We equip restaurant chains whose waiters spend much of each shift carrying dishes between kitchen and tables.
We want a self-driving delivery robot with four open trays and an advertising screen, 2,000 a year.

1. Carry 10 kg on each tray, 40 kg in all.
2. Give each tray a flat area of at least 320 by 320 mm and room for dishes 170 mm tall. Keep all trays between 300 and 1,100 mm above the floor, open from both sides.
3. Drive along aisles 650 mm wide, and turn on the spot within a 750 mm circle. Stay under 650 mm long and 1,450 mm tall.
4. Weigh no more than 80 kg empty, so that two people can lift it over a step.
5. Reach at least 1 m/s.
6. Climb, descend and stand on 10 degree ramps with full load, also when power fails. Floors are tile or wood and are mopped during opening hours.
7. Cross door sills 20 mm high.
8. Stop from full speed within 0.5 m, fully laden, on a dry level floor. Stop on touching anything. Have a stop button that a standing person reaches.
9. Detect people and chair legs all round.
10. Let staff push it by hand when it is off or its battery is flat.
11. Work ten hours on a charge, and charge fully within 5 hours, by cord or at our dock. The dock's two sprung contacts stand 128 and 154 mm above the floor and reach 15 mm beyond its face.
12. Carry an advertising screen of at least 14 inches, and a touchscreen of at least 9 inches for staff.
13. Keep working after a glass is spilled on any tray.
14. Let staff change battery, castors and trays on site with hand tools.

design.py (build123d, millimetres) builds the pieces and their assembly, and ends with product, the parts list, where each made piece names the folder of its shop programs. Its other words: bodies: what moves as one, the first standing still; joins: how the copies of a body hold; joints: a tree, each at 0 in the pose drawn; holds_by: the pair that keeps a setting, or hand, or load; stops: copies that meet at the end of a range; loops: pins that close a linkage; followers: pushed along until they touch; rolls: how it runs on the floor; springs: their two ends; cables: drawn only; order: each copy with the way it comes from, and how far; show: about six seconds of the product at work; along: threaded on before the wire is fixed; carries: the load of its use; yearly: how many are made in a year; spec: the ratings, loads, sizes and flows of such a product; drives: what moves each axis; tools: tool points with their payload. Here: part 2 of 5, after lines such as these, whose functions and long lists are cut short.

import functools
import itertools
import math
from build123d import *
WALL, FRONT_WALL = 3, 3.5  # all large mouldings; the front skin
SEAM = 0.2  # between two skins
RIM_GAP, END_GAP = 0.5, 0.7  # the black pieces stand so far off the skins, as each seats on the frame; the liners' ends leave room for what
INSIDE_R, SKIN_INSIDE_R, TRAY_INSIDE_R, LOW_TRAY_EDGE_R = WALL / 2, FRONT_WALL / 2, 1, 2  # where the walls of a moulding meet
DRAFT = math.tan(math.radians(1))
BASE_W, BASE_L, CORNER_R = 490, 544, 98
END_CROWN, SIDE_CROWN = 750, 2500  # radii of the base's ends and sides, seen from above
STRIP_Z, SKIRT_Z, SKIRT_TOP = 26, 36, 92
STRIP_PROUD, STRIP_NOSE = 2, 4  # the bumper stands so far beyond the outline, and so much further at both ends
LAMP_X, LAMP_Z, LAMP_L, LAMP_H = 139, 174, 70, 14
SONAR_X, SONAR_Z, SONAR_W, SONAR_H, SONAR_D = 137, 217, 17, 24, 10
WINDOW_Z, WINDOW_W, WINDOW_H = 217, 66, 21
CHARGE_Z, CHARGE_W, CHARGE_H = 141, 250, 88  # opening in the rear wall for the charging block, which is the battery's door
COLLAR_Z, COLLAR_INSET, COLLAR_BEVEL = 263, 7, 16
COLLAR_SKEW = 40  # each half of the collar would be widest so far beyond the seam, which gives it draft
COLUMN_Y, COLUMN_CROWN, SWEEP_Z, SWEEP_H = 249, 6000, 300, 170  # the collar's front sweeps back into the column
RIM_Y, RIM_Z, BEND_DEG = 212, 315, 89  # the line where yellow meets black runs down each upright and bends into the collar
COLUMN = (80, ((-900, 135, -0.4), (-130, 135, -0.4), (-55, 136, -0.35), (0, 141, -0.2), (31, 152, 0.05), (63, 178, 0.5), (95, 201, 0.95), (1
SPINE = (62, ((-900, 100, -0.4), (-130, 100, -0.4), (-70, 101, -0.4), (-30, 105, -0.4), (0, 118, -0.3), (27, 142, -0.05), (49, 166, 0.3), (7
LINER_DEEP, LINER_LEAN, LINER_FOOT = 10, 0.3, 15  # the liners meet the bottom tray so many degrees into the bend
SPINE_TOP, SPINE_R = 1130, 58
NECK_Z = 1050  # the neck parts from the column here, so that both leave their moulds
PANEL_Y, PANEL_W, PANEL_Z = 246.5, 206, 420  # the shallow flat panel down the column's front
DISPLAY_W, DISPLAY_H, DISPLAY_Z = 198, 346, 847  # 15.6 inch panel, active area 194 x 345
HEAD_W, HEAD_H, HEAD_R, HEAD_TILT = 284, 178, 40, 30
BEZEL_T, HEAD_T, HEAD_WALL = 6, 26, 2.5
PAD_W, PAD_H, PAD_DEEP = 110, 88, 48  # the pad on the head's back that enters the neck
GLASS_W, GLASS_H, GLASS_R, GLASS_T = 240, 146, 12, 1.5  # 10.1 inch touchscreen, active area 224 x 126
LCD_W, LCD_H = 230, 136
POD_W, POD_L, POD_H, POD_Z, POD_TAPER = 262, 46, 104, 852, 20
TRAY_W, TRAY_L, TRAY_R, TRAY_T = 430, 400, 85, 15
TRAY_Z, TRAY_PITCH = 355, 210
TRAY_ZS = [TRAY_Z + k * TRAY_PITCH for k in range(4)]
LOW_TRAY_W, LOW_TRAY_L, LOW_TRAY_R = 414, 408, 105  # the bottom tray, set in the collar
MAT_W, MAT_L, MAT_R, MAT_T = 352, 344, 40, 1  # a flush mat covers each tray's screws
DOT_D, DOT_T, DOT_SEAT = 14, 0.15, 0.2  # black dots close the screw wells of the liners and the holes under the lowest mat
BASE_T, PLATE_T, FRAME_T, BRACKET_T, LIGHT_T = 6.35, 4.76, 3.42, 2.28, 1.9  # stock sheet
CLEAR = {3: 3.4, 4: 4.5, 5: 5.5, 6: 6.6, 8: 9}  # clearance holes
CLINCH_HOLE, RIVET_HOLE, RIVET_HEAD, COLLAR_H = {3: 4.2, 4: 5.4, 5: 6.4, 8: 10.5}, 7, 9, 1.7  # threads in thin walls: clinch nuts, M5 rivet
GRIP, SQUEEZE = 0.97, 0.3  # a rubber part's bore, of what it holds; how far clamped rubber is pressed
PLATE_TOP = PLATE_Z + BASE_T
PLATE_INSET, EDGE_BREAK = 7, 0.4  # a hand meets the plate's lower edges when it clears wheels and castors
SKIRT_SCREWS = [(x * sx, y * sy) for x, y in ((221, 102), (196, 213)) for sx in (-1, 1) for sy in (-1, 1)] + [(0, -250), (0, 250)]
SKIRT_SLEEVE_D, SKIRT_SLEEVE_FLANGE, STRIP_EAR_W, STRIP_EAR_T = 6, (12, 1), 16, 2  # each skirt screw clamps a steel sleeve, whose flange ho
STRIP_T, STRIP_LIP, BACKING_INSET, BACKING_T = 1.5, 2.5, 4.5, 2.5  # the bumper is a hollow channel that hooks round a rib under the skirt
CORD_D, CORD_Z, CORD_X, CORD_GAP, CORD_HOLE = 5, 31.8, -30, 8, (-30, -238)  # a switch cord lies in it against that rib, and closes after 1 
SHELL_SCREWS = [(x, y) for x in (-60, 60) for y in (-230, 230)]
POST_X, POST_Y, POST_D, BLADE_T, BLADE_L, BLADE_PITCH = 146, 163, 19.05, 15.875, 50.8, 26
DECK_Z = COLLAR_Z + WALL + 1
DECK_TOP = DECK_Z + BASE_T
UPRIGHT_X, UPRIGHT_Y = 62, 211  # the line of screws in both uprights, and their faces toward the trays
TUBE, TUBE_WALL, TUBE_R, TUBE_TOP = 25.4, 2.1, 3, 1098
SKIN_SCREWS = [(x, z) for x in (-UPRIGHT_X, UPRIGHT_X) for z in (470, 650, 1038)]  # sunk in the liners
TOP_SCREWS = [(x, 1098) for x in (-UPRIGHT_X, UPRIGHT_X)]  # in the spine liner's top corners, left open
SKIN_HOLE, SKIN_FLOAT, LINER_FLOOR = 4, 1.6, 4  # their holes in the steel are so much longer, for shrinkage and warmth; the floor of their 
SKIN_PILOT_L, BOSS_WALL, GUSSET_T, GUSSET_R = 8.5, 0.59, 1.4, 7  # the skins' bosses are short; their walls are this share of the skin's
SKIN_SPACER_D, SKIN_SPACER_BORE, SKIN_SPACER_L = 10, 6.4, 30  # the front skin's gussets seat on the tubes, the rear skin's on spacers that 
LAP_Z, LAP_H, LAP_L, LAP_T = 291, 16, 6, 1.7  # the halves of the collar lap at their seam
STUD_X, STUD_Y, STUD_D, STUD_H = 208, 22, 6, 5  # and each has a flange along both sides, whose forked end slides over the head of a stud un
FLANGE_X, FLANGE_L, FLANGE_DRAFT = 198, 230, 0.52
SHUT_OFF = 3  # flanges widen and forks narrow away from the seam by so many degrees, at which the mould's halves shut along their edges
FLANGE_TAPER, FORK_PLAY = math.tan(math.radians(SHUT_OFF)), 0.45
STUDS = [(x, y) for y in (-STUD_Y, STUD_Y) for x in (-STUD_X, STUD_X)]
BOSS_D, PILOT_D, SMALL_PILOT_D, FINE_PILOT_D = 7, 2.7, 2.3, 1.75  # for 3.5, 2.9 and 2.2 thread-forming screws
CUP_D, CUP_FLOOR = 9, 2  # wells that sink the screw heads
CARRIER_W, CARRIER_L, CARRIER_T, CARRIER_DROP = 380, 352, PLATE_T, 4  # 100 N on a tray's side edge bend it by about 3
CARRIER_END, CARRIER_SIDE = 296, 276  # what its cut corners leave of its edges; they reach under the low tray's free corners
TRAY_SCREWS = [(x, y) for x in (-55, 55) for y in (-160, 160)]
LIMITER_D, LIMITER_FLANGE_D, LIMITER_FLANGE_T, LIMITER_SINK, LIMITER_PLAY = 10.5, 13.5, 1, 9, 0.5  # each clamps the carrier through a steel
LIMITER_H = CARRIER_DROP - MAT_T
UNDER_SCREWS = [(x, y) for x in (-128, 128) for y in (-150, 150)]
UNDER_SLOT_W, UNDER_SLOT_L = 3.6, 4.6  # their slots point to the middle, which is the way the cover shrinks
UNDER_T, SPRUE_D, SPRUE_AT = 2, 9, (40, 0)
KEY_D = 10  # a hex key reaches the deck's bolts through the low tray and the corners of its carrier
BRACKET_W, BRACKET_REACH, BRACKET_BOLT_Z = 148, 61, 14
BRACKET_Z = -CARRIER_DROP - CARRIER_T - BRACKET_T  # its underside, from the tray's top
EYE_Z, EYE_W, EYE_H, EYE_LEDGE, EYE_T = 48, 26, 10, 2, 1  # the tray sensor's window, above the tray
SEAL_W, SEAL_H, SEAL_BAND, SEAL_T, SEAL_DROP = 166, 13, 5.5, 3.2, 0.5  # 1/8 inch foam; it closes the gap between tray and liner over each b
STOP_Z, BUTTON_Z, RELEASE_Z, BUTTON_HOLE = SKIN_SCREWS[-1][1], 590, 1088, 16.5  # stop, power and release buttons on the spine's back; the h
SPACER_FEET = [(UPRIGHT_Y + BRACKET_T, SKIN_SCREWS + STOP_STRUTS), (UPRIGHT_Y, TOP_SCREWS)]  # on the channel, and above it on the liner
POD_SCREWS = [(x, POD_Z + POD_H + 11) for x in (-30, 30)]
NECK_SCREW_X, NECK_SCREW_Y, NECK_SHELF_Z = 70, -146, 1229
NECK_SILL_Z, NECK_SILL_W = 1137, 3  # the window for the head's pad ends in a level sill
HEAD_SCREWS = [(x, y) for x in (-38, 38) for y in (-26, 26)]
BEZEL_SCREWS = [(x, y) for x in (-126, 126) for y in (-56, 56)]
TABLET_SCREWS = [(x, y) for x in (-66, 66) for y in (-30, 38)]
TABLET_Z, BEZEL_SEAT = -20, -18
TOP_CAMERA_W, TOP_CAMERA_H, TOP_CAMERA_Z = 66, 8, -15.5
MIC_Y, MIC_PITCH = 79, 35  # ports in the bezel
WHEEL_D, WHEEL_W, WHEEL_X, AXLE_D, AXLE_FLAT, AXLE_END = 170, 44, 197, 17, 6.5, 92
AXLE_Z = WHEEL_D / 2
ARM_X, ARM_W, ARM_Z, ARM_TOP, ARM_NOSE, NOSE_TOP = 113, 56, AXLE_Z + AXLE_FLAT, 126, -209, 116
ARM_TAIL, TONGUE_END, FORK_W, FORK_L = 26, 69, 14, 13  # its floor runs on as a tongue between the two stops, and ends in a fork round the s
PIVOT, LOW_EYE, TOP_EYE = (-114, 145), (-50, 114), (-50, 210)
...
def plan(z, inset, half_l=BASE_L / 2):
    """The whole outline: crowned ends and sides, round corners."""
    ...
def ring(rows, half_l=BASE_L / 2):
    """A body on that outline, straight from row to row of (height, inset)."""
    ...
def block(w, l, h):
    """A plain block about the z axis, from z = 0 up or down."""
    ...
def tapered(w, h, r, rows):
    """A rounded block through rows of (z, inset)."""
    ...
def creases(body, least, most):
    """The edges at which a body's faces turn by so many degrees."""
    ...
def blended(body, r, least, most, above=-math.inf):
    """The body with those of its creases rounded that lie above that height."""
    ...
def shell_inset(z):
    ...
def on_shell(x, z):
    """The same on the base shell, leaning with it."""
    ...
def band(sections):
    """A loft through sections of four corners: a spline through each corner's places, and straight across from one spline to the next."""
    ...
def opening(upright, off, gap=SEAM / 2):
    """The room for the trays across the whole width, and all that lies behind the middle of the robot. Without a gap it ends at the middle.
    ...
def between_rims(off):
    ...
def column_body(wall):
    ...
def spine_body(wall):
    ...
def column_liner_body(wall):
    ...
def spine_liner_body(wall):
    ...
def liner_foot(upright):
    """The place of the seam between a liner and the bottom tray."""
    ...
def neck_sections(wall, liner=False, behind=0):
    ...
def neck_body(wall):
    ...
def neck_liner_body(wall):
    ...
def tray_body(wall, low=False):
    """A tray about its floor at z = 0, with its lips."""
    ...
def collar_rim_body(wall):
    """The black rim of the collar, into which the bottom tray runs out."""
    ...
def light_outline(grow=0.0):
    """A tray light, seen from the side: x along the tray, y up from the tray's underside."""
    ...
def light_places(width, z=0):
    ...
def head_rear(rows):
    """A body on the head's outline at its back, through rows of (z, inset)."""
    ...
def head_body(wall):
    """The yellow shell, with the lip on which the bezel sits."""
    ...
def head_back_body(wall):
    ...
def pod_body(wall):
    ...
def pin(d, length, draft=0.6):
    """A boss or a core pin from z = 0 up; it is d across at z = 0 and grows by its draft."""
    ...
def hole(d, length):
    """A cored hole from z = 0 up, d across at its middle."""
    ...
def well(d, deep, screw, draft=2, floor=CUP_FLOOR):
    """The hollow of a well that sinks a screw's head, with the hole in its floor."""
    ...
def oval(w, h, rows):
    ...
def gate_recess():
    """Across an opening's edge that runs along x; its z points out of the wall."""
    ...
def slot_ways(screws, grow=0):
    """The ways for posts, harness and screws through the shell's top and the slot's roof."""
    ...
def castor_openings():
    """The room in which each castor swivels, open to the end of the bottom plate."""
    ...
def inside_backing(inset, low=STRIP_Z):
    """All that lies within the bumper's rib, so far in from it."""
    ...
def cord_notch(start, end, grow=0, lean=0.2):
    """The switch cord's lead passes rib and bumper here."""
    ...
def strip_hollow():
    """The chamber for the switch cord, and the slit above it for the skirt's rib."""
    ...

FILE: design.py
def make_bumper_strip():
    side, end = BASE_W / 2 - CORNER_R, BASE_L / 2 - CORNER_R
    with BuildPart() as ears:
        with BuildSketch(Plane.XY.offset(SKIRT_Z)):
            for x, y in SKIRT_SCREWS:
                out = Vector(x - max(-side, min(x, side)), y - max(-end, min(y, end))).normalized()
                SlotCenterPoint(Vector(x, y) + out * STRIP_EAR_W, (x, y), STRIP_EAR_W)
            with Locations(*SKIRT_SCREWS):
                Circle(SKIRT_SLEEVE_D / 2, mode=Mode.SUBTRACT)
        extrude(amount=-STRIP_EAR_T - SQUEEZE)
        add(inside_backing(STRIP_T / 2), mode=Mode.INTERSECT)
    with BuildPart() as strip:
        add(ring([(STRIP_Z, 3 - STRIP_PROUD), (STRIP_Z + 3, -STRIP_PROUD), (SKIRT_Z, -STRIP_PROUD)], BASE_L / 2 + STRIP_NOSE))
        add([inside_backing(STRIP_T, STRIP_Z - 1), strip_hollow(), cord_notch(SKIRT_Z + 1, CORD_Z - 2)], mode=Mode.SUBTRACT)
        add(ears.part)
    return strip.part


def skin_boss(wall, seat):
    """From a skin's inside at z = 0 up, with four gussets that end so high in a seat."""
    with BuildPart() as boss:
        with Locations(Location((0, 0, SKIN_PILOT_L), (180, 0, 0))):
            add(pin(PILOT_D + 2 * BOSS_WALL * wall - 2 * DRAFT * (SKIN_PILOT_L - seat), SKIN_PILOT_L + 1, 1))
        with PolarLocations(0, 2, 45, 180):
            add(tapered(2 * GUSSET_R, GUSSET_T, 0.5, [(-1, -(seat + 1) * DRAFT), (seat, 0)]))
        add(Pos(0, 0, SKIN_PILOT_L) * Rot(180, 0, 0) * hole(PILOT_D, SKIN_PILOT_L + 1), mode=Mode.SUBTRACT)
        chamfer(boss.edges().filter_by(GeomType.CIRCLE).group_by(Axis.Z)[-1], 0.4)
    return boss.part


def skin_bosses(wall, wall_y, seat_y, points):
    return [Location((x, -wall_y, z), TO_REAR) * skin_boss(wall, wall_y - seat_y) for x, z in points]


def collar_laps(play, start, end):
    """The inner half of the collar's wall at both seams, from y = start to end; it narrows toward the end."""
    outside = BASE_W / 2 - COLLAR_INSET - COLLAR_SKEW**2 / (2 * SIDE_CROWN)
    lap = tapered(LAP_T + 2 * play, LAP_H + 2 * play, 0.4 + play, [(0, 0), (abs(end - start), 0.12)])
    return [Location((side * (outside - FRONT_WALL + LAP_T / 2 + 0.05), start, LAP_Z), TO_REAR if end > start else TO_FRONT) * lap for side in (-1, 1)]


def flange_plan():
    """The forks are open toward the seam, so that they hold the collar in and up, and leave it its length."""
    tip, outside = -SEAM, BASE_W / 2
    with BuildSketch() as flanges:
        Polygon((FLANGE_X, tip), (FLANGE_X - FLANGE_L * FLANGE_TAPER, -FLANGE_L), (outside, -FLANGE_L), (outside, tip), align=None)
        with Locations((STUD_X, -STUD_Y - STUD_D)):
            Trapezoid(STUD_D + FORK_PLAY + 2 * STUD_Y * FLANGE_TAPER, STUD_Y + STUD_D, 90 - SHUT_OFF, rotation=180, align=(Align.CENTER, Align.MAX), mode=Mode.SUBTRACT)
        with Locations((STUD_X, tip)):  # lead-in
            Rectangle(STUD_D + 2, STUD_D + 2, rotation=45, mode=Mode.SUBTRACT)
        mirror(about=Plane.YZ)
    return flanges.sketch


def collar_flanges(body):
    """They stiffen the collar's sides."""
    outline = flange_plan()
    with BuildPart() as flanges:
        with BuildSketch(COLLAR_FOOT * Pos(0, 0, WALL)):
            add(outline)
        extrude(amount=WALL + 1, dir=(0, 0, -1))
        add(body, mode=Mode.INTERSECT)
    return flanges.part


def flange_roots(skin):
    """The edges where the flanges' upper faces meet the collar's bevel."""
    return creases(skin, 30, 60).filter_by(lambda edge: abs(Plane(COLLAR_FOOT).to_local_coords(edge @ 0.5).Z - WALL) < 0.01)


def above_slot(top):
    return block(600, 600, top) - COLLAR_FOOT * block(700, 700, -300)


def make_front_skin():
    with BuildPart() as skin:
        add(column_body(0) - opening(COLUMN, 0))
        add(blended(column_body(FRONT_WALL), SKIN_INSIDE_R, 40, 80, COLLAR_Z), mode=Mode.SUBTRACT)
        add(collar_flanges(column_body(FRONT_WALL / 2)))
        add(above_slot(NECK_Z), mode=Mode.INTERSECT)
        fillet(flange_roots(skin.part), SKIN_INSIDE_R)
        add(skin_bosses(FRONT_WALL, PANEL_Y - FRONT_WALL, UPRIGHT_Y + TUBE, SKIN_SCREWS))
        add(collar_laps(0, -1, LAP_L))
        with Locations(Location((0, -PANEL_Y, DISPLAY_Z), TO_FRONT)):
            add(tapered(DISPLAY_W + 0.8, DISPLAY_H + 0.8, 2, [(-5, 0.05), (1, -0.05)]), mode=Mode.SUBTRACT)
    return skin.part


def make_rear_skin():
    """Drawn facing -y, like the front skin. Its bosses, flanges."""
    with BuildPart() as skin:
        add(spine_body(0) - opening(SPINE, 0))
        add(blended(spine_body(WALL), SKIN_INSIDE_R, 40, 88, COLLAR_Z), mode=Mode.SUBTRACT)
        add(collar_flanges(spine_body(WALL / 2)))
        add(above_slot(SPINE_TOP + 1), mode=Mode.INTERSECT)
        fillet(flange_roots(skin.part), SKIN_INSIDE_R)
        for y, points in SPACER_FEET:
            add(skin_bosses(WALL, COLUMN_Y - WALL, y + SKIN_SPACER_L, points))
        add(collar_laps(SEAM, 1, -LAP_L - 1), mode=Mode.SUBTRACT)
        with Locations(*[Location((x, 14 - COLUMN_Y, z), TO_FRONT) for x, z in POD_SCREWS]):
            add(pin(BOSS_D, 12.5))
            add(pin(PILOT_D - 0.1, 15), mode=Mode.SUBTRACT)
        with Locations(*[Location((0, 5 - COLUMN_Y, z), TO_FRONT) for z in (STOP_Z, BUTTON_Z, RELEASE_Z)]):
            Cylinder(BUTTON_HOLE / 2, 6, align=UP, mode=Mode.SUBTRACT)
    return skin.part


def liner_cups(screws=SKIN_SCREWS):
    return [Location((x, -UPRIGHT_Y, z), TO_REAR) for x, z in screws]


def liner(upright, body, top, screws):
    corners = creases(body(WALL), 60, 82)
    with BuildPart() as pan:
        add(body(0))
        add((opening(upright, RIM_GAP) & block(600, 600, top)) - liner_foot(upright) * Pos(0, 0, END_GAP - SEAM / 2) * block(600, 120, -100), mode=Mode.INTERSECT)
        add(body(WALL), mode=Mode.SUBTRACT)
        fillet(creases(pan.part, 60, 82).filter_by(lambda edge: any(corner.distance_to(edge @ 0.5) < 0.01 for corner in corners)), INSIDE_R)
        with Locations(*liner_cups(screws)):
            add(pin(CUP_D + 4, 7.5, 2))
            add(well(CUP_D, 9, SKIN_HOLE, floor=LINER_FLOOR), mode=Mode.SUBTRACT)
        with Locations(*[Location((0, LINER_DEEP - RIM_Y, z + BRACKET_Z + BRACKET_T / 2), TO_REAR) for z in TRAY_ZS[1:]]):
            add(tapered(BRACKET_W + 2, BRACKET_T + 2 * COLLAR_H + 1, 1, [(-4, 0), (1, -0.1)]), mode=Mode.SUBTRACT)  # the tray brackets pass
    return pan.part


def make_column_liner():
    with BuildPart() as pan:
        add(liner(COLUMN, column_liner_body, NECK_Z + SEAM - END_GAP, SKIN_SCREWS))
        with Locations(*[Location((0, LINER_DEEP - RIM_Y, z + EYE_Z), TO_REAR) for z in TRAY_ZS]):
            add(oval(EYE_W, EYE_H, [(-4, 0), (1, -0.1)]), mode=Mode.SUBTRACT)  # tray sensors
            add(oval(EYE_W + 2 * EYE_LEDGE, EYE_H + 2 * EYE_LEDGE, [(-EYE_T, -0.15), (1, -0.25)]), mode=Mode.SUBTRACT)  # seats of their windows
        with Locations(*[Location((0, LINER_DEEP - RIM_Y, z + BRACKET_Z - TRAY_PLUG[2] / 2), TO_REAR) for z in TRAY_ZS[1:]]):
            add(tapered(TRAY_PLUG[0] + 3, TRAY_PLUG[2] + 2, 1, [(-4, 0), (1, -0.1)]), mode=Mode.SUBTRACT)  # the trays' connectors pass
    return pan.part


def make_spine_liner():
    """Drawn as it stands in front, like the rear skin."""
    with BuildPart() as pan:
        add(liner(SPINE, spine_liner_body, SPINE_TOP + 1, SKIN_SCREWS + TOP_SCREWS))
    return pan.part


def neck_window():
    """The way for the head's pad, cut straight down through the neck's leaning face; its sill leaves a land where that face would run out thin."""
    low, high = ((HEAD_PLACE * Pos(0, y, z)).position.Y for y, z in ((-PAD_H / 2 - 2, -HEAD_T - 3), (PAD_H / 2 + 2, -HEAD_T - 11)))
    return [Pos(0, (low + high) / 2, 0) * tapered(PAD_W + 4, high - low, 4, [(1125, 0), (NECK_SILL_Z + 1, -0.3)]),
            Pos(0, (low + high - NECK_SILL_W) / 2, 0) * tapered(PAD_W + 5, high - low + NECK_SILL_W, 4, [(NECK_SILL_Z, 0), (1250, -1.5)])]


def make_neck():
    with BuildPart() as ribs:  # they stand before the head bracket, and keep the seam flush
        with Locations(*[(x, -UPRIGHT_Y - TUBE - BRACKET_T - 5.8, NECK_Z + SEAM) for x in (-NECK_SCREW_X, NECK_SCREW_X)]):
            add(tapered(1.4, 10, 0.6, [(0, 0), (58, -0.55)]))
        add(neck_body(WALL / 2), mode=Mode.INTERSECT)
    with BuildPart() as neck:
        add(neck_body(0))
        with Locations((0, 0, NECK_Z + SEAM)):
            Box(400, 600, 300, align=UP, mode=Mode.INTERSECT)
        add(blended(neck_body(WALL), INSIDE_R, 25, 80, NECK_Z), mode=Mode.SUBTRACT)
        add(ribs.part)
        add(neck_window(), mode=Mode.SUBTRACT)
        with Locations(*[(x, NECK_SCREW_Y, NECK_SHELF_Z + BRACKET_T) for x in (-NECK_SCREW_X, NECK_SCREW_X)]):
            add(pin(BOSS_D, 18.5))
            add(hole(PILOT_D, 16), mode=Mode.SUBTRACT)
    return neck.part


def neck_cups():
    return [Location((x, NECK_SCREW_Y, NECK_SHELF_Z), (180, 0, 0)) for x in (-NECK_SCREW_X, NECK_SCREW_X)]


def make_neck_liner():
    with BuildPart() as cups:
        with Locations(*neck_cups()):
            add(pin(CUP_D + 4, 45, 1))
        add(band(neck_sections(WALL / 2, True, 30)), mode=Mode.INTERSECT)
    with BuildPart() as pan:
        add(neck_liner_body(0))
        with Locations((0, 0, NECK_Z + SEAM)):
            Box(400, 600, 300, align=UP, mode=Mode.INTERSECT)
        add(blended(neck_liner_body(WALL), INSIDE_R, 25, 80, NECK_Z), mode=Mode.SUBTRACT)
        add(cups.part)
        with Locations(*neck_cups()):
            add(well(CUP_D, 50, 4, 1), mode=Mode.SUBTRACT)
    return pan.part


def light_cutter():
    return Solid.extrude(light_outline(0.2).face().moved(Pos(0, 0, -6)), (0, 0, 8))


def limiter_seat(play):
    """From the floor of the mat's recess down."""
    return [Pos(0, 0, -deep) * pin(d + play, deep + 0.5, 1) for d, deep in ((LIMITER_D, LIMITER_H + 1), (LIMITER_FLANGE_D, LIMITER_FLANGE_T))]


def tray_outside(low=False):
    """A tray with the recess for its mat, the holes for its four screws and the seats of its lights."""
    with BuildPart() as tray:
        add(blended(tray_body(0, low), LOW_TRAY_EDGE_R, 80, 90) if low else tray_body(0))
        add(tapered(MAT_W + 1, MAT_L + 1, MAT_R, [(-MAT_T, 0), (3, -0.5)]), mode=Mode.SUBTRACT)
        with Locations(*[(x, y, -MAT_T) for x, y in TRAY_SCREWS]):
            add(limiter_seat(LIMITER_PLAY), mode=Mode.SUBTRACT)
        with Locations(*light_places(LOW_TRAY_W if low else TRAY_W)):
            add(light_cutter(), mode=Mode.SUBTRACT)
    return tray.part


def tray_room(low=False):
    """Its hollow, less the ribs and pads that lie on the carrier."""
    rib = [(-CARRIER_DROP, 0.1), (0, 0)]
    with BuildPart() as ribs:
        with Locations((-130, 0), (0, 0), (130, 0)):
            add(tapered(1.6, CARRIER_L - 40, 0.6, rib))
        with GridLocations(CARRIER_W - 8, 0, 2, 1):
            add(tapered(1.6, CARRIER_SIDE, 0.6, rib))
        with GridLocations(0, CARRIER_SIDE / 6 - 1, 1, 7):
            add(tapered(CARRIER_W - 4, 1.6, 0.6, rib))
        with Locations(*[(x, y, -CARRIER_DROP) for x, y in TRAY_SCREWS + POSTS]):  # the last bear the corners, round the key's holes
            add(pin(LIMITER_FLANGE_D + 5, CARRIER_DROP - WALL + 0.5, 5))
    return blended(tray_body(WALL, low), TRAY_INSIDE_R, 40, 90) - ribs.part


def bracket_notches():
    """Where a tray's rim passes over its brackets."""
    return [Pos(0, y, BRACKET_Z + BRACKET_T + 0.3) * tapered(BRACKET_W + 2, 12, 1, [(-TRAY_T, -1), (0, 0)]) for y in (-TRAY_L / 2, TRAY_L / 2)]


def make_tray_top():
    with BuildPart() as tray:
        add(tray_outside())
        add(tray_room(), mode=Mode.SUBTRACT)
        add(bracket_notches(), mode=Mode.SUBTRACT)
    return tray.part


def make_low_tray():
    up, end = Pos(0, 0, TRAY_Z), Pos(0, 0, -SEAM / 2) * block(600, 26, 40)
    rim, platform = collar_rim_body(0), up * tray_outside(low=True)
    with BuildPart() as tray:
        add(rim + platform)
        add(between_rims(RIM_GAP) - [liner_foot(COLUMN) * end, ABOUT * liner_foot(SPINE) * end], mode=Mode.INTERSECT)
        fillet(creases(tray.part, 40, 130).filter_by(lambda edge: all(skin.distance_to(edge @ 0.5) < 0.01 for skin in (rim.shell(), platform.shell()))), INSIDE_R)  # where the two meet
        add(blended(collar_rim_body(WALL), INSIDE_R, 70, 73.5) + up * tray_room(low=True), mode=Mode.SUBTRACT)
        with Locations(*light_places(LOW_TRAY_W, TRAY_Z - SEAM)):
            add(gate_recess(), mode=Mode.SUBTRACT)
        with Locations((*SPRUE_AT, TRAY_Z)):  # where the sprue is drilled out, under the mat
            Hole(SPRUE_D / 2, WALL + 1)
        with Locations(*[(x, y, TRAY_Z) for x, y in POSTS]):
            Hole(KEY_D / 2, CARRIER_DROP + 1)
        with Locations(*[(x, y, TRAY_Z) for x, y in (*POSTS, SPRUE_AT)]):  # seats of the dots that close these holes
            Hole(DOT_D / 2 + 0.5, MAT_T + DOT_SEAT)
    return tray.part


def under_cups():
    return [Location((x, y, -CARRIER_DROP - CARRIER_T), (180, 0, 0)) for x, y in UNDER_SCREWS]


def make_tray_underside():
    with BuildPart() as cover:
        add(tapered(TRAY_W, TRAY_L, TRAY_R, [(-TRAY_T, WALL + 0.5), (UNDER_T - TRAY_T, WALL + 0.6)]))
        with Locations(*[(0, side * (UPRIGHT_Y - BRACKET_REACH + 38), -TRAY_T) for side in (-1, 1)]):
            add(tapered(BRACKET_W + 3, 80, 4, [(-1, 0), (UNDER_T + 1, -0.1)]), mode=Mode.SUBTRACT)
        with Locations(*under_cups()):
            add(pin(CUP_D + 2, TRAY_T - CARRIER_DROP - CARRIER_T - 1, 3))
            add(well(CUP_D - 1.5, 10, CLEAR[3], 3), mode=Mode.SUBTRACT)
        with BuildSketch(Plane.XY.offset(-CARRIER_DROP - CARRIER_T)):
            with Locations(*[Location((x, y), math.degrees(math.atan2(y, x))) for x, y in UNDER_SCREWS]):
                SlotOverall(UNDER_SLOT_L, UNDER_SLOT_W)
        extrude(amount=-CUP_FLOOR, mode=Mode.SUBTRACT)
    return cover.part


def make_tray_light():
    """The diffuser; its z points out of the tray."""
    with BuildPart() as lens:
        extrude(light_outline(), amount=-WALL)
    return lens.part


def top_camera_opening():
    return TOP_CAMERA * oval(TOP_CAMERA_W + 0.6, TOP_CAMERA_H + 0.6, [(-8, 0), (5, -0.2)])


def make_head_shell():
    with BuildPart() as shell:
        add(head_body(0))
        add(head_body(HEAD_WALL), mode=Mode.SUBTRACT)
        add(head_rear([(-HEAD_T - 1, 1.1), (HEAD_WALL - HEAD_T, 1.2)]), mode=Mode.SUBTRACT)  # rebate for the back
        add(top_camera_opening(), mode=Mode.SUBTRACT)
    return shell.part

def make_head_back():
    with BuildPart() as back:
        add(head_back_body(0))
        add(head_back_body(HEAD_WALL), mode=Mode.SUBTRACT)
        with Locations(*[Location((x, y, 13 - PAD_DEEP), (180, 0, 0)) for x, y in HEAD_SCREWS]):  # to the head bracket
            add(pin(BOSS_D, 12))
        with Locations(*[(x, y, -PAD_DEEP) for x, y in HEAD_SCREWS]):
            add(hole(PILOT_D, 11.5), mode=Mode.SUBTRACT)
        with Locations(*[Location((x, y, TABLET_Z + 2), (180, 0, 0)) for x, y in TABLET_SCREWS]):  # for the computer
            add(pin(5, HEAD_T + TABLET_Z + 1))
            add(hole(FINE_PILOT_D, 6), mode=Mode.SUBTRACT)
        with Locations(*[Location((x, y, BEZEL_SEAT), (180, 0, 0)) for x, y in BEZEL_SCREWS]):  # wells for the bezel's screws
            add(pin(CUP_D + 1.6, HEAD_T + BEZEL_SEAT - 1, 2))
            add(well(CUP_D - 2, 10, 3.2), mode=Mode.SUBTRACT)
        with Locations((0, 0, -PAD_DEEP)):  # cable way
            add(oval(44, 24, [(-1, 0), (HEAD_WALL + 1, 0.1)]), mode=Mode.SUBTRACT)
    return back.part


@functools.cache
def bezel_body(wall):
    with BuildPart() as bezel:
        add(tapered(HEAD_W, HEAD_H, HEAD_R, [(-BEZEL_T - wall, wall * 0.85), (-wall, wall * 0.85 + 0.4)]))
        fillet(bezel.edges().group_by(Axis.Z)[-1], 4 - wall)
    return bezel.part


def make_head_bezel():
    with BuildPart() as bezel:
        add(bezel_body(0))
        add(bezel_body(WALL), mode=Mode.SUBTRACT)
        add(tapered(GLASS_W + 0.6, GLASS_H + 0.6, GLASS_R, [(-GLASS_T, 0), (1, -0.1)]), mode=Mode.SUBTRACT)
        add(tapered(LCD_W + 1, LCD_H + 1, 2, [(-5, 0), (0, -0.1)]), mode=Mode.SUBTRACT)
        with Locations(*[(x, y, BEZEL_SEAT) for x, y in BEZEL_SCREWS]):
            add(pin(6, 16))
            add(hole(SMALL_PILOT_D, 14.5), mode=Mode.SUBTRACT)
        with Locations((0, MIC_Y)), GridLocations(MIC_PITCH, 0, 4, 1):
            Hole(0.75)
    return bezel.part


POD_PLACE = Pos(0, COLUMN_Y + POD_L / 2 + 0.65, POD_Z)


def pod_ears(grow=0):
    """The outline of the pod's raised wall, drawn out toward the spine."""
    with BuildPart() as ears:
        with BuildSketch(Plane.XZ.offset(10)):
            with Locations((0, POD_H - 2)):
                Trapezoid(124 + 3 * grow, 23 + grow, 50, align=(Align.CENTER, Align.MIN))
        extrude(amount=100)
    return ears.part


def make_pod():
    """An open caddy."""
    with BuildPart() as pod:
        add(pod_body(0))
        add(pod_body(HEAD_WALL), mode=Mode.SUBTRACT)
        add(Pos(0, 0, POD_H) * block(2 * POD_W, 2 * POD_L, 50) - pod_ears(), mode=Mode.SUBTRACT)
        with Locations(*[Location((x, -POD_L / 2, z - POD_Z), TO_FRONT) for x, z in POD_SCREWS]):
            Cylinder(2, 10, mode=Mode.SUBTRACT)
    return pod.part


def make_lamp_lens():
    """For the lamp at +x; the other is the same, upside down."""
    inset = shell_inset(LAMP_Z)
    with BuildPart() as lens:
        add(ring([(-10, inset - 0.5), (10, inset - 0.5)]))
        add(ring([(-11, inset + WALL), (11, inset + WALL)]), mode=Mode.SUBTRACT)
        with Locations(Location((LAMP_X, on_shell(LAMP_X, LAMP_Z).position.Y, 0), TO_FRONT)):
            add(oval(LAMP_L, LAMP_H, [(-16, 0.35), (16, -0.05)]), mode=Mode.INTERSECT)
    return lens.part


def make_camera_window():
    """Lightly smoked, and clear to the colour camera too; it looks black from the dark behind it."""
    with BuildPart() as window:
        add(ring([(z, shell_inset(z)) for z in (WINDOW_Z - 15, WINDOW_Z + 15)]))
        add(ring([(z, shell_inset(z) + 2) for z in (WINDOW_Z - 16, WINDOW_Z + 16)]), mode=Mode.SUBTRACT)
        with Locations(Location(on_shell(0, WINDOW_Z).position, TO_FRONT)):
            add(tapered(WINDOW_W, WINDOW_H, 4, [(-12, 0.35), (12, -0.05)]), mode=Mode.INTERSECT)
    return window.part


SEAT_FACE = Plane((0, 0, -0.6), z_dir=(0, shell_inset(SONAR_Z + 1) - shell_inset(SONAR_Z), 1))


def make_sonar_seat():
    """Its z points out of the base; its face leans with the shell."""
    with BuildPart() as seat:
        add(oval(SONAR_W, SONAR_H, [(-8, 0.16), (6, -0.07)]))
        split(bisect_by=SEAT_FACE, keep=Keep.BOTTOM)
        Hole(GRIP * SONAR_D / 2)
    return seat.part


def make_spring_seat():
    """Its hub slides on the spring's rod and its rim centres the spring."""
    rim, bore = SPRING_D / 2 - SPRING_WIRE - SEAT_PLAY, (SPRING_ROD_D + SEAT_PLAY) / 2
    with BuildPart() as seat:
        Cone(SEAT_D / 2, SEAT_D / 2 - 0.1, SEAT_T, align=UP)
        with Locations((0, 0, SEAT_T)):
            Cone(rim, rim - LEAD_IN, SEAT_RIM, align=UP)
            Cone(rim - 2, rim - 1.8, SEAT_RIM, align=UP, mode=Mode.SUBTRACT)
        Cone(SEAT_HUB_D / 2, SEAT_HUB_D / 2 - 0.3, SEAT_HUB_L, align=UP)
        Cone(bore, bore + 0.12, SEAT_HUB_L, align=UP, mode=Mode.SUBTRACT)
        chamfer(seat.edges().filter_by(GeomType.CIRCLE).group_by(Axis.Z)[-1], LEAD_IN)
    return seat.part


def make_light_baffle():
    """It stands on a tray's board and reaches to the window, with one tunnel for the emitter and one for the receiver."""
    with BuildPart() as baffle:
        add(oval(BAFFLE_W, BAFFLE_H, [(0, 0), (BAFFLE_L, 0.3)]))
        with GridLocations(TUNNEL_PITCH, 0, 2, 1):
            Cone(TUNNEL_D / 2, TUNNEL_D / 2 - 0.3, BAFFLE_L, align=UP, mode=Mode.SUBTRACT)
    return baffle.part


@functools.cache
def block_body(wall):
    """The door: crowned like the shell, with a flat pad for the bars and a well for the socket."""
    crown = END_CROWN - shell_inset(CHARGE_Z)
    with BuildPart() as door:
        add(tapered(CHARGE_W, CHARGE_H, 8, [(-wall, wall + 0.1), (BLOCK_DEEP - wall, wall + 0.6)]))
        with Locations(Location((0, 0, DOOR_FACE - crown), TO_FRONT)):
            Cylinder(crown - wall, 2 * CHARGE_H, rotation=(0, 0, -90), mode=Mode.INTERSECT)
        add(tapered(BLOCK_W, BLOCK_H, 8, [(SOCKET_SEAT, wall - 0.7), (BLOCK_DEEP - wall, wall)]))
        with Locations((*SOCKET_AT, SOCKET_SEAT - wall)):
            add(pin(SOCKET_WELL + 2 * wall, BLOCK_DEEP, 2), mode=Mode.SUBTRACT)
    return door.part


def make_charge_block():
    """The insulator of the charging bars, and the door behind which lie battery, fuse and the brakes' knobs. Its z points out of the robot."""
    with BuildPart() as posts:
        with Locations(*BLOCK_SCREWS):
            add(pin(CUP_D + 4, BLOCK_DEEP))
        add(block_body(WALL / 2), mode=Mode.INTERSECT)
    with BuildPart() as hollow:
        add(block_body(WALL))
        fillet(hollow.faces().filter_by(GeomType.CYLINDER).sort_by(SortBy.AREA)[-1].outer_wire().edges(), INSIDE_R)
    with BuildPart() as block_:
        add(block_body(0))
        add(hollow.part, mode=Mode.SUBTRACT)
        add(posts.part)
        with Locations(*BLOCK_SCREWS):
            add(well(CUP_D, BLOCK_DEEP, CLEAR[4], 0.6), mode=Mode.SUBTRACT)
        with Locations((0, 0, BLOCK_DEEP)), GridLocations(BAR_PITCH, 2 * BAR_Y, 2, 2):
            Hole(SPACER_D / 2 + 0.1, 5)
        with Locations((*SOCKET_AT, SOCKET_SEAT)):
            Hole(6.1, 5)  # GX12 panel socket
    return block_.part


def folded(points, t):
    """The section of a folded sheet whose one face runs through the points; the metal lies to the left. Inside radius t."""
    points = [Vector(p) for p in points]
    ways = [(b - a).normalized() for a, b in zip(points, points[1:])]
    lefts = [Vector(-w.Y, w.X) for w in ways]
    other = [p + (a + b) * t / (1 + a.dot(b)) for p, a, b in zip(points, [lefts[0], *lefts], [*lefts, lefts[-1]])]
    section = Face(Wire.make_polygon(points + other[::-1]))
    for p, q, a, b in zip(points[1:], other[1:], ways, ways[1:]):
        for corner, r in zip((p, q), (2 * t, t) if a.cross(b).Z > 0 else (t, 2 * t)):
            section = section.fillet_2d(r, [section.vertices().sort_by_distance(corner)[0]])
    return section


def outline_face(inset):
    return Face(plan(0, inset))


def on_cheeks(points):
    return [(side * (ARM_X + x), y) for side in (1, -1) for x, y in points]


def speaker_screws():
    return [(x + dx, y + dy) for x, y in SPEAKERS for dx in (-SPEAKER_PITCH / 2, SPEAKER_PITCH / 2) for dy in (-SPEAKER_PITCH / 2, SPEAKER_PITCH / 2)]


def unit_screws(middle):
    return [(x, y + middle) for x, y in UNIT_SCREWS]


def foot_bolts():
    return [(side * (x + FOOT_BOLT_X), end * y) for end, x in ((1, FRONT_FOOT_X), (-1, REAR_FOOT_X)) for side in (1, -1) for y in FOOT_BOLT_YS]


def knob_places():
    return [Location((x, DOOR_Y, CHARGE_Z), TO_REAR) for x in (KNOB_X, -KNOB_X)]


def plug_bracket_screws():
    return [(side * PLUG_X + x, PLUG_Y + y) for side in (1, -1) for x, y in PLUG_BRACKET_SCREWS]


def connector_places():
    """Each panel connector, with its z pointing to the side on which its ears lie."""
    lying_down = Rot(0, 0, 90)
    return {"Deck connector": [Location((x, PLUG_Y, DECK_TOP + PLUG_Z), TO_FRONT) for x in (PLUG_X, -PLUG_X)],
            "Door connector": [Location((DOOR_PLUG[0], DOOR_Y - LIGHT_T, DOOR_PLUG[1]), TO_FRONT) * lying_down],
            "Battery connector": [Location((0, STEP_Y - LID_T, BATTERY_PLUG_Z), TO_FRONT) * lying_down]}


def connector_screws():
    return [at * Pos(0, end * CONNECTORS[name][2] / 2) for name, places in connector_places().items() for at in places for end in (-1, 1)]


def connector_holes(name, play=0.3):
    """A connector's window in its panel, and the holes of its two clinch nuts."""
    width, length, pitch, _ = CONNECTORS[name]
    with BuildPart() as holes:
        with BuildSketch():
            RectangleRounded(width + 2 * play, length + 2 * play, 2)
            with GridLocations(0, pitch, 1, 2):
                Circle(CLINCH_HOLE[3] / 2)
        extrude(amount=-LID_T)
    return holes.part


def make_bottom_plate():
    brake, tyre, half = ARM_X + ARM_W / 2 - 4, WHEEL_W / 2 + 5, WHEEL_D / 2 + 8
    with BuildSketch() as wheel_opening:
        side = [(brake, BRAKE_D / 2 + 4), (WHEEL_X - tyre, half), (WHEEL_X + tyre, half)]
        Polygon(*[(x, -y) for x, y in side], *side[::-1], align=None)
        fillet(wheel_opening.vertices(), 10)
        mirror(about=Plane.YZ)
    with BuildPart() as plate:
        with BuildSketch():
            add(outline_face(PLATE_INSET))
            add(castor_openings(), mode=Mode.SUBTRACT)
            add(wheel_opening.sketch, mode=Mode.SUBTRACT)
            with Locations(CORD_HOLE):  # the bumper's lead
                Circle(PLATE_GROMMET_D / 2, mode=Mode.SUBTRACT)
            with Locations(*SPEAKERS), GridLocations(11, 0, 3, 1):  # sound and air
                SlotOverall(34, 5.5, rotation=90, mode=Mode.SUBTRACT)
            for d, places in ((6, on_cheeks([*CHEEK_BOLTS, (0, SPRING_Y)]) + BRIDGE_BOLTS + SPAN_BOLTS), (4, SKIRT_SCREWS + unit_screws(DRIVER_Y)), (3, speaker_screws())):  # tapped
                with Locations(*places):
                    Circle(d / 2, mode=Mode.SUBTRACT)
        extrude(amount=BASE_T)
        chamfer([edge for wire in plate.faces().sort_by(Axis.Z)[0].wires() if len(wire.edges()) > 1 for edge in wire.edges()], EDGE_BREAK)
        with Locations(*[(x, y, BASE_T) for x, y in on_cheeks(CHEEK_DOWELS)]):  # reamed
            CounterSinkHole(DOWEL_D / 2, DOWEL_D / 2 + LEAD_IN, None, 90)
    return plate.part


def make_castor_bridge():
    """It carries the rear castors, the rear posts and the battery."""
    leg, foot, post = BRIDGE_FLAT + PLATE_T, PLATE_TOP, POST_Y - BLADE_L / 2 - 3
    with BuildPart() as bridge:
        with BuildSketch(Plane.YZ), Locations((CASTOR_Y, 0)):
            add(folded([(-BRIDGE_FOOT, foot), (-leg, foot), (-leg, CASTOR_H), (leg, CASTOR_H), (leg, foot), (BRIDGE_FOOT, foot)], PLATE_T))
        extrude(amount=BRIDGE_W / 2, both=True)
        with BuildSketch(Plane.XY.offset(CASTOR_H)) as wings:
            front, rear = CASTOR_Y - WING_W / 2, CASTOR_Y + WING_W / 2
            half = [(BRIDGE_W / 2 + 12, front), (REAR_CASTOR_X, post), (WING_L / 2, post), (WING_L / 2, rear)]
            Polygon(*half, *[(-x, y) for x, y in half[::-1]], align=None)
            fillet(wings.vertices(), 8)
        extrude(amount=PLATE_T)
        for d, places in ((CLEAR[6], BRIDGE_BOLTS), (CLINCH_HOLE[8], CASTOR_SPOTS[2:]), (POST_HOLE, POST_SCREWS[2:])):
            with Locations(*[(x, y, BRIDGE_TOP) for x, y in places]):
                Hole(d / 2)
        with Locations(*[(x, BATTERY_Y + y, BRIDGE_TOP) for x, y in BAY_BOLTS]):
            Hole(2.5, 2 * PLATE_T)  # tapped
    return bridge.part


def make_post_bridge():
    leg, end = SPAN_L / 2, SPAN_L / 2 + SPAN_FOOT
    with BuildPart() as bridge:
        with BuildSketch(Plane.XZ.offset(-SPAN_Y)):
            add(folded([(-end, PLATE_TOP), (-leg, PLATE_TOP), (-leg, SPAN_Z), (leg, SPAN_Z), (leg, PLATE_TOP), (end, PLATE_TOP)], PLATE_T))
        extrude(amount=SPAN_W / 2, both=True)
        for d, places in ((CLEAR[6], SPAN_BOLTS), (POST_HOLE, POST_SCREWS[:2]), (4, SENSOR_SCREWS + SPAN_SCREWS)):  # the last are tapped
            with Locations(*[(x, y, SPAN_TOP) for x, y in places]):
                Hole(d / 2)
    return bridge.part


def cheek_wall(*rear, foot=0):
    """A wall of a drive module's fork, seen from the side: up its rear edge, round the pivot and down its front."""
    (y, z), edge = PIVOT, CHEEK_EDGE
    with BuildSketch() as wall:
        Polygon((rear[0][0], foot), *rear, (y - edge, z + edge), (y - edge, z - edge), (CHEEK_FRONT, CHEEK_KNEE), (CHEEK_FRONT, foot), align=None)
        fillet(wall.vertices().filter_by(lambda v: v.Y > foot + 1), 8)
    return wall.sketch


def cheek(side):
    """The floor and the tall wall of a drive module's fork, about the middle of its arm. The wall stands toward the middle of the robot, and carries damper and stops."""
    (pivot_y, pivot_z), (eye_y, eye_z), edge, half = PIVOT, TOP_EYE, CHEEK_EDGE, CHEEK_W / 2
    shoulder = STOPS[1][1] + edge
    with BuildPart() as part:
        with BuildSketch(Plane.XZ):
            add(folded([(-half, DECK_Z), (-half, PLATE_TOP), (CLAMP_W / 2, PLATE_TOP)], PLATE_T))
        extrude(amount=150, both=True)
        with BuildSketch(Plane.YZ):
            add(cheek_wall((CHEEK_REAR, CHEEK_KNEE), (STOP_Y + edge, shoulder), (eye_y + 36, shoulder), (eye_y + edge, eye_z + edge), (eye_y - edge, eye_z + edge), (eye_y - 34, pivot_z + edge)))
            with Locations(TOP_EYE, *STOPS):
                Circle(EYE_HOLE / 2, mode=Mode.SUBTRACT)
            for (y, z), length, width in ((LOW_EYE, 39, 20), ((0, AXLE_Z), 49, 15)):  # the head of the damper's lower bolt and the motor's lead swing in these
                with Locations((y, z + 1.5)):
                    SlotOverall(length, width, rotation=math.degrees(math.atan2(y - pivot_y, pivot_z - z)), mode=Mode.SUBTRACT)
        extrude(amount=CHEEK_W, both=True, mode=Mode.INTERSECT)
        with BuildSketch(Plane.XY.offset(PLATE_TOP)):  # the seat of the outer wall
            with Locations((0, TENON_Y)):
                RectangleRounded(half + WELD_LAND, CHEEK_SHORT - CHEEK_FRONT, 3, align=(Align.MIN, Align.CENTER))
            with Locations((half - PLATE_T / 2, TENON_Y)):
                Rectangle(PLATE_T + SEAM, TENON_L + SEAM, mode=Mode.SUBTRACT)
        extrude(amount=PLATE_T)
        with Locations(Location((0, *PIVOT), (0, 90, 0))):  # reamed in line
            Hole((PIN_D + SLIP) / 2)
        with Locations(*[(x, y, PLATE_TOP) for x, y in (*CHEEK_BOLTS, (0, SPRING_Y))]):
            Hole(CLEAR[6] / 2, 2 * PLATE_T)
        with Locations(*[Location((x, y, PLATE_TOP), (180, 0, 0)) for x, y in CHEEK_DOWELS]):  # reamed in the same jig
            CounterSinkHole((DOWEL_D + SLIP) / 2, (DOWEL_D + SLIP) / 2 + LEAD_IN, 2 * PLATE_T, 90)
        if side < 0:
            mirror(about=Plane.YZ, mode=Mode.REPLACE)
    return part.part


def make_cheek_plate():
    """The fork's outer wall, lying flat: x runs to the rear, y up."""
    with BuildPart() as plate:
        with BuildSketch():
            add(cheek_wall((CHEEK_SHORT, CHEEK_KNEE), (PIVOT[0] + CHEEK_EDGE, PIVOT[1] + CHEEK_EDGE), foot=PLATE_TOP + PLATE_T))
            with Locations((TENON_Y, PLATE_TOP + PLATE_T)):
                Rectangle(TENON_L, 2 * (PLATE_T - 1))
        extrude(amount=PLATE_T / 2, both=True)
        with Locations(*[Location((*PIVOT, side * PLATE_T / 2), (turn, 0, 0)) for side, turn in ((1, 0), (-1, 180))]):  # reamed in line
            CounterSinkHole((PIN_D + SLIP) / 2, (PIN_D + SLIP) / 2 + LEAD_IN, None, 90)
    return plate.part


def make_left_cheek():
    return cheek(1)


def make_right_cheek():
    return cheek(-1)


def make_swing_arm():
    ear = [(ARM_EAR_REAR, ARM_TOP), *((PIVOT[0] + side * CHEEK_EDGE, ARM_EAR_TOP) for side in (1, -1)), (PIVOT[0] - CHEEK_EDGE, SPAN_Z - 4), (ARM_EAR_FRONT, ARM_TOP)]
    with BuildPart() as arm:
        with BuildSketch(Plane.XZ):
            add(folded([(-ARM_W / 2, DECK_Z), (-ARM_W / 2, ARM_Z), (ARM_W / 2, ARM_Z), (ARM_W / 2, DECK_Z)], PLATE_T))
        extrude(amount=-ARM_NOSE, both=True)
        with BuildSketch(Plane.YZ) as outline:
            Polygon((ARM_NOSE, 80), (ARM_TAIL, 80), (ARM_TAIL, ARM_TOP), *ear, (ARM_NOSE, NOSE_TOP), align=None)
            fillet(outline.vertices().filter_by(lambda v: v.Y > ARM_Z), 6)
            with Locations(LOW_EYE):
                Circle(EYE_HOLE / 2, mode=Mode.SUBTRACT)
        extrude(amount=ARM_W, both=True, mode=Mode.INTERSECT)
        with BuildSketch(Plane.XY.offset(ARM_Z)):  # tongue
            RectangleRounded(CLAMP_W, 2 * TONGUE_END, 2)
            with Locations((0, TONGUE_END)):
                SlotOverall(2 * FORK_L, FORK_W, rotation=90, mode=Mode.SUBTRACT)
        extrude(amount=PLATE_T)
        with Locations(*[Location((side * ARM_W / 2, *PIVOT), (0, side * 90, 0)) for side in (-1, 1)]):  # reamed in line
            CounterSinkHole(BUSH_D / 2, BUSH_D / 2 + LEAD_IN, 2 * PLATE_T, 90)
        with Locations(*[(x, y, ARM_Z) for x, y in CLAMP_BOLTS]):
            Hole(CLEAR[6] / 2, 10)
        with Locations((0, FRONT_CASTOR_Y, ARM_Z)):
            Hole(CLINCH_HOLE[8] / 2, 10)
    return arm.part


def make_battery_bay():
    """A trough that guides the battery onto two stops. Its rear tabs take strap, door, the door's connector and the brakes' knobs."""
    inner, wall, brim = BAY_W / 2, BAY_W / 2 + LIGHT_T, BAY_TOP - LIGHT_T
    with BuildPart() as bay:
        with BuildSketch(Plane.XZ.offset(-BAY_FRONT)):
            add(folded([(-BAY_LID_W / 2, brim), (-wall, brim), (-wall, BRIDGE_TOP), (wall, BRIDGE_TOP), (wall, brim), (BAY_LID_W / 2, brim)], LIGHT_T))
        extrude(amount=BAY_FRONT - BAY_REAR)
        with BuildSketch(Plane.XY.offset(brim - 8)):  # the brims end short of the walls
            for start, end in ((BAY_FRONT, BRIM_FRONT), (BRIM_REAR, BAY_REAR)):
                with Locations((0, (start + end) / 2)):
                    Rectangle(BAY_LID_W, end - start)
        extrude(amount=12, mode=Mode.SUBTRACT)
        with BuildSketch(Plane.XY.offset(TAB_Z)):
            add(folded([(TAB_X, DOOR_Y), (inner, DOOR_Y), (inner, BATTERY_FRONT), (BAY_STOP_X, BATTERY_FRONT)], LIGHT_T))
            mirror(about=Plane.YZ)
        extrude(amount=TAB_H)
        fillet(bay.edges().filter_by(Axis.Y).filter_by(lambda edge: round(abs(edge.center().X), 2) in (TAB_X, BAY_STOP_X)), 3)
        with Locations(*[(x, BATTERY_Y + y, BRIDGE_TOP) for x, y in BAY_BOLTS]):
            Hole(CLEAR[5] / 2, 5)
        with Locations(*[(x, y, BAY_TOP) for x, y in LID_SCREWS + SHELF_SCREWS], *[Location((x, DOOR_Y, CHARGE_Z + z), TO_REAR) for x, z in BLOCK_SCREWS + STRAP_SCREWS]):
            Hole(CLINCH_HOLE[4] / 2, 5)
        with Locations(*knob_places()):
            Hole(KNOB_HOLE / 2, 5)
        add(connector_places()["Door connector"][0] * connector_holes("Door connector"), mode=Mode.SUBTRACT)
    return bay.part


def make_battery_strap():
    with BuildPart() as strap:
        with BuildSketch():
            RectangleRounded(STRAP_L, STRAP_H, 4)
            with Locations(*[(x, 0) for x, _ in STRAP_SCREWS]):
                Circle(CLEAR[4] / 2, mode=Mode.SUBTRACT)
        extrude(amount=PLATE_T)
    return strap.part


def make_strap_pad():
    with BuildPart() as pad:
        with BuildSketch():
            RectangleRounded(STRAP_PAD_L, STRAP_PAD_H, 3)
        extrude(amount=FOAM_T)
    return pad.part


def make_plug_bracket():
    """About the foot of the face on which the connector's ears lie."""
    with BuildPart() as bracket:
        with BuildSketch(Plane.YZ):
            add(folded([(-PLUG_BRACKET_L, 0), (LIGHT_T, 0), (LIGHT_T, PLUG_BRACKET_H)], LIGHT_T))
        extrude(amount=PLUG_BRACKET_W / 2, both=True)
        fillet(bracket.edges().filter_by(Axis.Y).group_by(Axis.Z)[-1] + bracket.edges().filter_by(Axis.Z).group_by(Axis.Y)[0], 3)
        with Locations(*PLUG_BRACKET_SCREWS):
            Hole(CLEAR[4] / 2)
        add(Location((0, 0, PLUG_Z), TO_FRONT) * connector_holes("Deck connector"), mode=Mode.SUBTRACT)
    return bracket.part


def make_foam_pad():
    with BuildPart() as pad:
        with BuildSketch():
            RectangleRounded(FOAM_W, FOAM_L, FOAM_R)
            with Locations(*BAY_BOLTS):
                Circle(FOAM_HOLE / 2, mode=Mode.SUBTRACT)
        extrude(amount=FOAM_T)
    return pad.part


def standoffs():
    return [(x, y + POWER_Y) for x, y in POWER_HOLES] + [(x, y + CONTROL_Y) for x, y in CONTROL_HOLES]


def make_electronics_carrier():
    """Three steps: the lowest carries the boards, the next is the battery's lid, the highest carries the base shell."""
    riser, seat = SENSOR_Y + 2, SENSOR_TOP - LID_T
    with BuildPart() as carrier:
        with BuildSketch(Plane.YZ):
            add(folded([(LID_FRONT, SPAN_TOP), (STEP_Y, SPAN_TOP), (STEP_Y, BAY_TOP), (riser, BAY_TOP), (riser, seat), (SHELL_SEAT, seat)], LID_T))
        extrude(amount=LID_W / 2, both=True)
        with BuildSketch(Plane.XY.offset(BAY_TOP)), Locations((0, (BRIM_FRONT + LID_REAR) / 2)):
            RectangleRounded(BAY_LID_W, LID_REAR - BRIM_FRONT, 4)
        extrude(amount=LID_T)
        for d, z, places in ((CLEAR[4], SPAN_TOP, SPAN_SCREWS), (STANDOFF_D, SPAN_TOP, standoffs()), (CLEAR[4], BAY_TOP, LID_SCREWS + SHELF_SCREWS),
                             (CLINCH_HOLE[4], BAY_TOP, unit_screws(COMPUTER_Y)), (CLINCH_HOLE[4], seat, [at for at in SHELL_SCREWS if at[1] > 0])):
            with Locations(*[(x, y, z) for x, y in places]):
                Hole(d / 2, 2 * LID_T)
        add(connector_places()["Battery connector"][0] * connector_holes("Battery connector", PLUG_FLOAT + 0.3), mode=Mode.SUBTRACT)
        with BuildSketch(Plane.XY.offset(SPAN_TOP)), Locations((0, DRIVER_Y + (LEDGE_W - UNIT_L) / 2)):  # the way to the motor driver's sockets
            RectangleRounded(64, 17, 6)
        extrude(amount=LID_T, mode=Mode.SUBTRACT)
    return carrier.part


def make_lidar_shelf():
    under = SHELF_TOP - LIGHT_T
    with BuildPart() as shelf:
        with BuildSketch(Plane.YZ):
            add(folded([(-SHELF_L / 2, under), (SHELF_WEB, under), (SHELF_WEB, LID_TOP), (SHELF_END, LID_TOP)], LIGHT_T))
        extrude(amount=SHELF_W / 2, both=True)
        with BuildSketch(Plane.XY.offset(LID_TOP)), Locations((0, (BRIM_FRONT + SHELF_END) / 2)):
            RectangleRounded(BAY_LID_W, SHELF_END - BRIM_FRONT, 4)
        extrude(amount=LIGHT_T)
        with Locations(*[(x, y, LID_TOP) for x, y in SHELF_SCREWS]):
            Hole(CLEAR[4] / 2, 5)
        with Locations((0, 0, SHELF_TOP), Location((0, SHELF_WEB, LIDAR_LEAD_Z), TO_REAR)):
            Hole(GROMMET_D / 2, 5)  # the lidar's lead
        with Locations((0, 0, SHELF_TOP)), GridLocations(LIDAR_PITCH, LIDAR_PITCH, 2, 2):
            Hole(CLEAR[3] / 2, 5)
    return shelf.part


def make_sensor_bracket():
    """It carries the depth camera and the front of the base shell."""
    web, under = -SENSOR_Y - BRACKET_T, SENSOR_TOP - BRACKET_T
    with BuildPart() as bracket:
        with BuildSketch(Plane.YZ):
            add(folded([(-SHELL_SEAT, under), (web, under), (web, SPAN_TOP), (LID_FRONT - 3, SPAN_TOP)], BRACKET_T))
        extrude(amount=SENSOR_W / 2, both=True)
        with Locations(*[(x, y, SPAN_TOP) for x, y in SENSOR_SCREWS]):
            Hole(CLEAR[4] / 2, 5)
        with Locations(*[(x, y, SENSOR_TOP) for x, y in SHELL_SCREWS if y < 0]):
            Hole(CLINCH_HOLE[4] / 2, 5)
        with BuildSketch(Plane.XZ), Locations((0, WINDOW_Z)):
            with GridLocations(CAMERA_PITCH, 0, 2, 1):
                Circle(CLEAR[3] / 2)
            SlotOverall(20, 12)  # the camera's plug
        extrude(amount=BASE_L / 2, mode=Mode.SUBTRACT)
    return bracket.part


def make_charge_bar():
    with BuildPart() as bar:
        with BuildSketch():
            RectangleRounded(BAR_L, BAR_W, 4)
        extrude(amount=-BAR_T)
        with GridLocations(BAR_PITCH, 0, 2, 1):
            CounterSinkHole(CLEAR[3] / 2, BAR_SINK / 2, None, 90)
    return bar.part


def make_slot_roof():
    with BuildPart() as roof:
        with BuildSketch():
            add(outline_face(COLLAR_INSET + COLLAR_BEVEL + 8))
            side = [(FLANGE_X - 1 - abs(y) * FLANGE_TAPER, y) for y in (-BASE_L / 2, 0, BASE_L / 2)]
            Polygon(*side, *[(-x, -y) for x, y in side], align=None, mode=Mode.INTERSECT)  # between the collar's flanges
            add(slot_ways(ROOF_SCREWS, CHIMNEY_ROOM), mode=Mode.SUBTRACT)
            Circle(LIDAR_D / 2 + 3, mode=Mode.SUBTRACT)  # room for the lidar's cap
            with Locations(*foot_bolts()):
                Circle(4, mode=Mode.SUBTRACT)  # room for the bolts' tips
        extrude(amount=WALL)
    return roof.part

def make_deck():
    with BuildPart() as deck:
        with BuildSketch():
            add(outline_face(COLLAR_INSET + COLLAR_BEVEL + 5))
            with GridLocations(180, 0, 2, 1):  # windows that save weight
                RectangleRounded(150, 200, 25, mode=Mode.SUBTRACT)
            Circle(LIDAR_D / 2 + 10)  # it covers the roof's hole over the lidar
            with Locations((-HARNESS_X, HARNESS_Y), (HARNESS_X, HARNESS_Y)):
                RectangleRounded(HARNESS_W + 2 * CHIMNEY_ROOM, HARNESS_L + 2 * CHIMNEY_ROOM, HARNESS_R + CHIMNEY_ROOM, mode=Mode.SUBTRACT)
            for d, places in ((CLEAR[8], POSTS), (6, foot_bolts()), (4, ROOF_SCREWS + STUDS + plug_bracket_screws())):
                with Locations(*places):
                    Circle(d / 2, mode=Mode.SUBTRACT)
        extrude(amount=BASE_T)
    return deck.part


def foot(side):
    """The gusset at the foot of an upright; its flange points outward."""
    with BuildPart() as part:
        with BuildSketch(Plane.XZ):
            add(folded([(0, 80), (0, 0), (FOOT_W, 0)], FRAME_T))
        extrude(amount=300)
        with BuildSketch(Plane.YZ) as outline:
            Polygon((FOOT_Y, -10), (FOOT_Y + FOOT_L, -10), (FOOT_Y + FOOT_L, 22), (FOOT_Y + 30, FOOT_H), (FOOT_Y, FOOT_H), align=None)
            fillet(outline.vertices().filter_by(lambda v: v.Y > 0), 4)
        extrude(amount=FOOT_W, mode=Mode.INTERSECT)
        with Locations(*[(FOOT_BOLT_X, y, 0) for y in FOOT_BOLT_YS]):
            Hole(CLEAR[6] / 2, 10)
        if side < 0:
            mirror(about=Plane.YZ, mode=Mode.REPLACE)
    return part.part


def make_left_foot():
    return foot(1)


def make_right_foot():
    return foot(-1)


def rivet_nuts(xs, y):
    """On an upright's face toward the trays."""
    return [Location((x, y, z + BRACKET_BOLT_Z), TO_REAR) for z in TRAY_ZS for x in xs]


def make_spine_channel():
    """Drawn as it stands in front, like the rear skin."""
    back = -UPRIGHT_Y - CHANNEL_DEEP
    with BuildPart() as channel:
        with BuildSketch(Plane.XY.offset(DECK_TOP)):
            add(folded([(CHANNEL_W / 2, back), (CHANNEL_W / 2, -UPRIGHT_Y), (-CHANNEL_W / 2, -UPRIGHT_Y), (-CHANNEL_W / 2, back)], BRACKET_T))
        extrude(amount=CHANNEL_TOP - DECK_TOP)
        with BuildSketch(Plane.XZ):
            with Locations(*SKIN_SCREWS):
                SlotCenterToCenter(SKIN_FLOAT, SKIN_HOLE, rotation=90)
            with Locations((0, GROMMET_Z)):
                Circle(GROMMET_D / 2)
            with Locations((0, BUTTON_Z)):  # behind the power button's tabs
                Circle(11)
            with Locations((0, CHANNEL_TOP)):  # behind the stop button's tabs
                RectangleRounded(22, 2 * (CHANNEL_TOP - STOP_Z + 13), 4)
        extrude(amount=BASE_L / 2, mode=Mode.SUBTRACT)
        with Locations(*rivet_nuts((-UPRIGHT_X, UPRIGHT_X), -UPRIGHT_Y)):
            CounterSinkHole(RIVET_HOLE / 2, RIVET_HEAD / 2, 2 * BRACKET_T, 90)
    return channel.part


def make_tray_bracket():
    """About the upright's face and the tray's top; it reaches toward +y."""
    with BuildPart() as bracket:
        with BuildSketch(Plane.YZ):
            add(folded([(0, 70), (0, BRACKET_Z), (BRACKET_REACH, BRACKET_Z)], BRACKET_T))
        extrude(amount=BRACKET_W / 2, both=True)
        with BuildSketch(Plane.XZ) as outline:
            half = [(BRACKET_W / 2, -20), (BRACKET_W / 2, 26), (38, 26), (38, EYE_Z + 13)]
            Polygon(*half, *[(-x, z) for x, z in half[::-1]], align=None)
            fillet(outline.vertices().filter_by(lambda v: v.Y > 0), 4)
            with Locations((0, BRACKET_BOLT_Z)), GridLocations(2 * UPRIGHT_X, 0, 2, 1):
                Circle(CLEAR[5] / 2, mode=Mode.SUBTRACT)
            with Locations((0, EYE_Z)):
                SlotOverall(EYE_W, EYE_H, mode=Mode.SUBTRACT)
                with GridLocations(EYE_PITCH, 0, 2, 1):
                    Circle(STANDOFF_D / 2, mode=Mode.SUBTRACT)
        extrude(amount=-BRACKET_REACH, mode=Mode.INTERSECT)
        fillet(bracket.edges().filter_by(Axis.Z).group_by(Axis.Y)[-1], 4)
        with Locations(*[(x, UPRIGHT_Y + y, BRACKET_Z) for x, y in TRAY_SCREWS if y < 0]):
            Cylinder((4 + BRACKET_T) / 2, COLLAR_H, align=DOWN)
            Hole(2)  # tapped
    return bracket.part


def make_tray_carrier():
    with BuildPart() as carrier:
        with BuildSketch(Plane.XY.offset(-CARRIER_DROP)) as outline:
            quadrant = [(CARRIER_W / 2, CARRIER_SIDE / 2), (CARRIER_END / 2, CARRIER_L / 2)]
            half = quadrant + [(-x, y) for x, y in quadrant[::-1]]
            Polygon(*half, *[(-x, -y) for x, y in half], align=None)
            fillet(outline.vertices(), 10)
            with GridLocations(130, 130, 2, 2):
                RectangleRounded(100, 70, 12, mode=Mode.SUBTRACT)
            for d, places in ((CLEAR[4], TRAY_SCREWS), (KEY_D, POSTS), (3, UNDER_SCREWS)):  # the last are tapped
                with Locations(*places):
                    Circle(d / 2, mode=Mode.SUBTRACT)
        extrude(amount=-CARRIER_T)
    return carrier.part


def seal_outline():
    """An arch over a bracket's slot, from its top edge down."""
    outer, inner = SEAL_W / 2, BRACKET_W / 2 + 1.5
    half = [(inner, -SEAL_BAND), (inner, -SEAL_H), (outer, -SEAL_H), (outer, 0)]
    return half + [(-x, y) for x, y in half[::-1]]


def make_tray_seal():
    with BuildPart() as seal:
        with BuildSketch() as outline:
            Polygon(*seal_outline(), align=None)
            fillet(outline.vertices(), 1)
        extrude(amount=SEAL_T)
    return seal.part


def make_sensor_window():
    with BuildPart() as window:
        with BuildSketch():
            RectangleRounded(EYE_W + 2 * EYE_LEDGE, EYE_H + 2 * EYE_LEDGE, EYE_H / 2 + EYE_LEDGE - 0.5)
        extrude(amount=EYE_T)
    return window.part


def make_tray_mat():
    with BuildPart() as mat:
        with BuildSketch():
            RectangleRounded(MAT_W, MAT_L, MAT_R)
        extrude(amount=-MAT_T)
    return mat.part
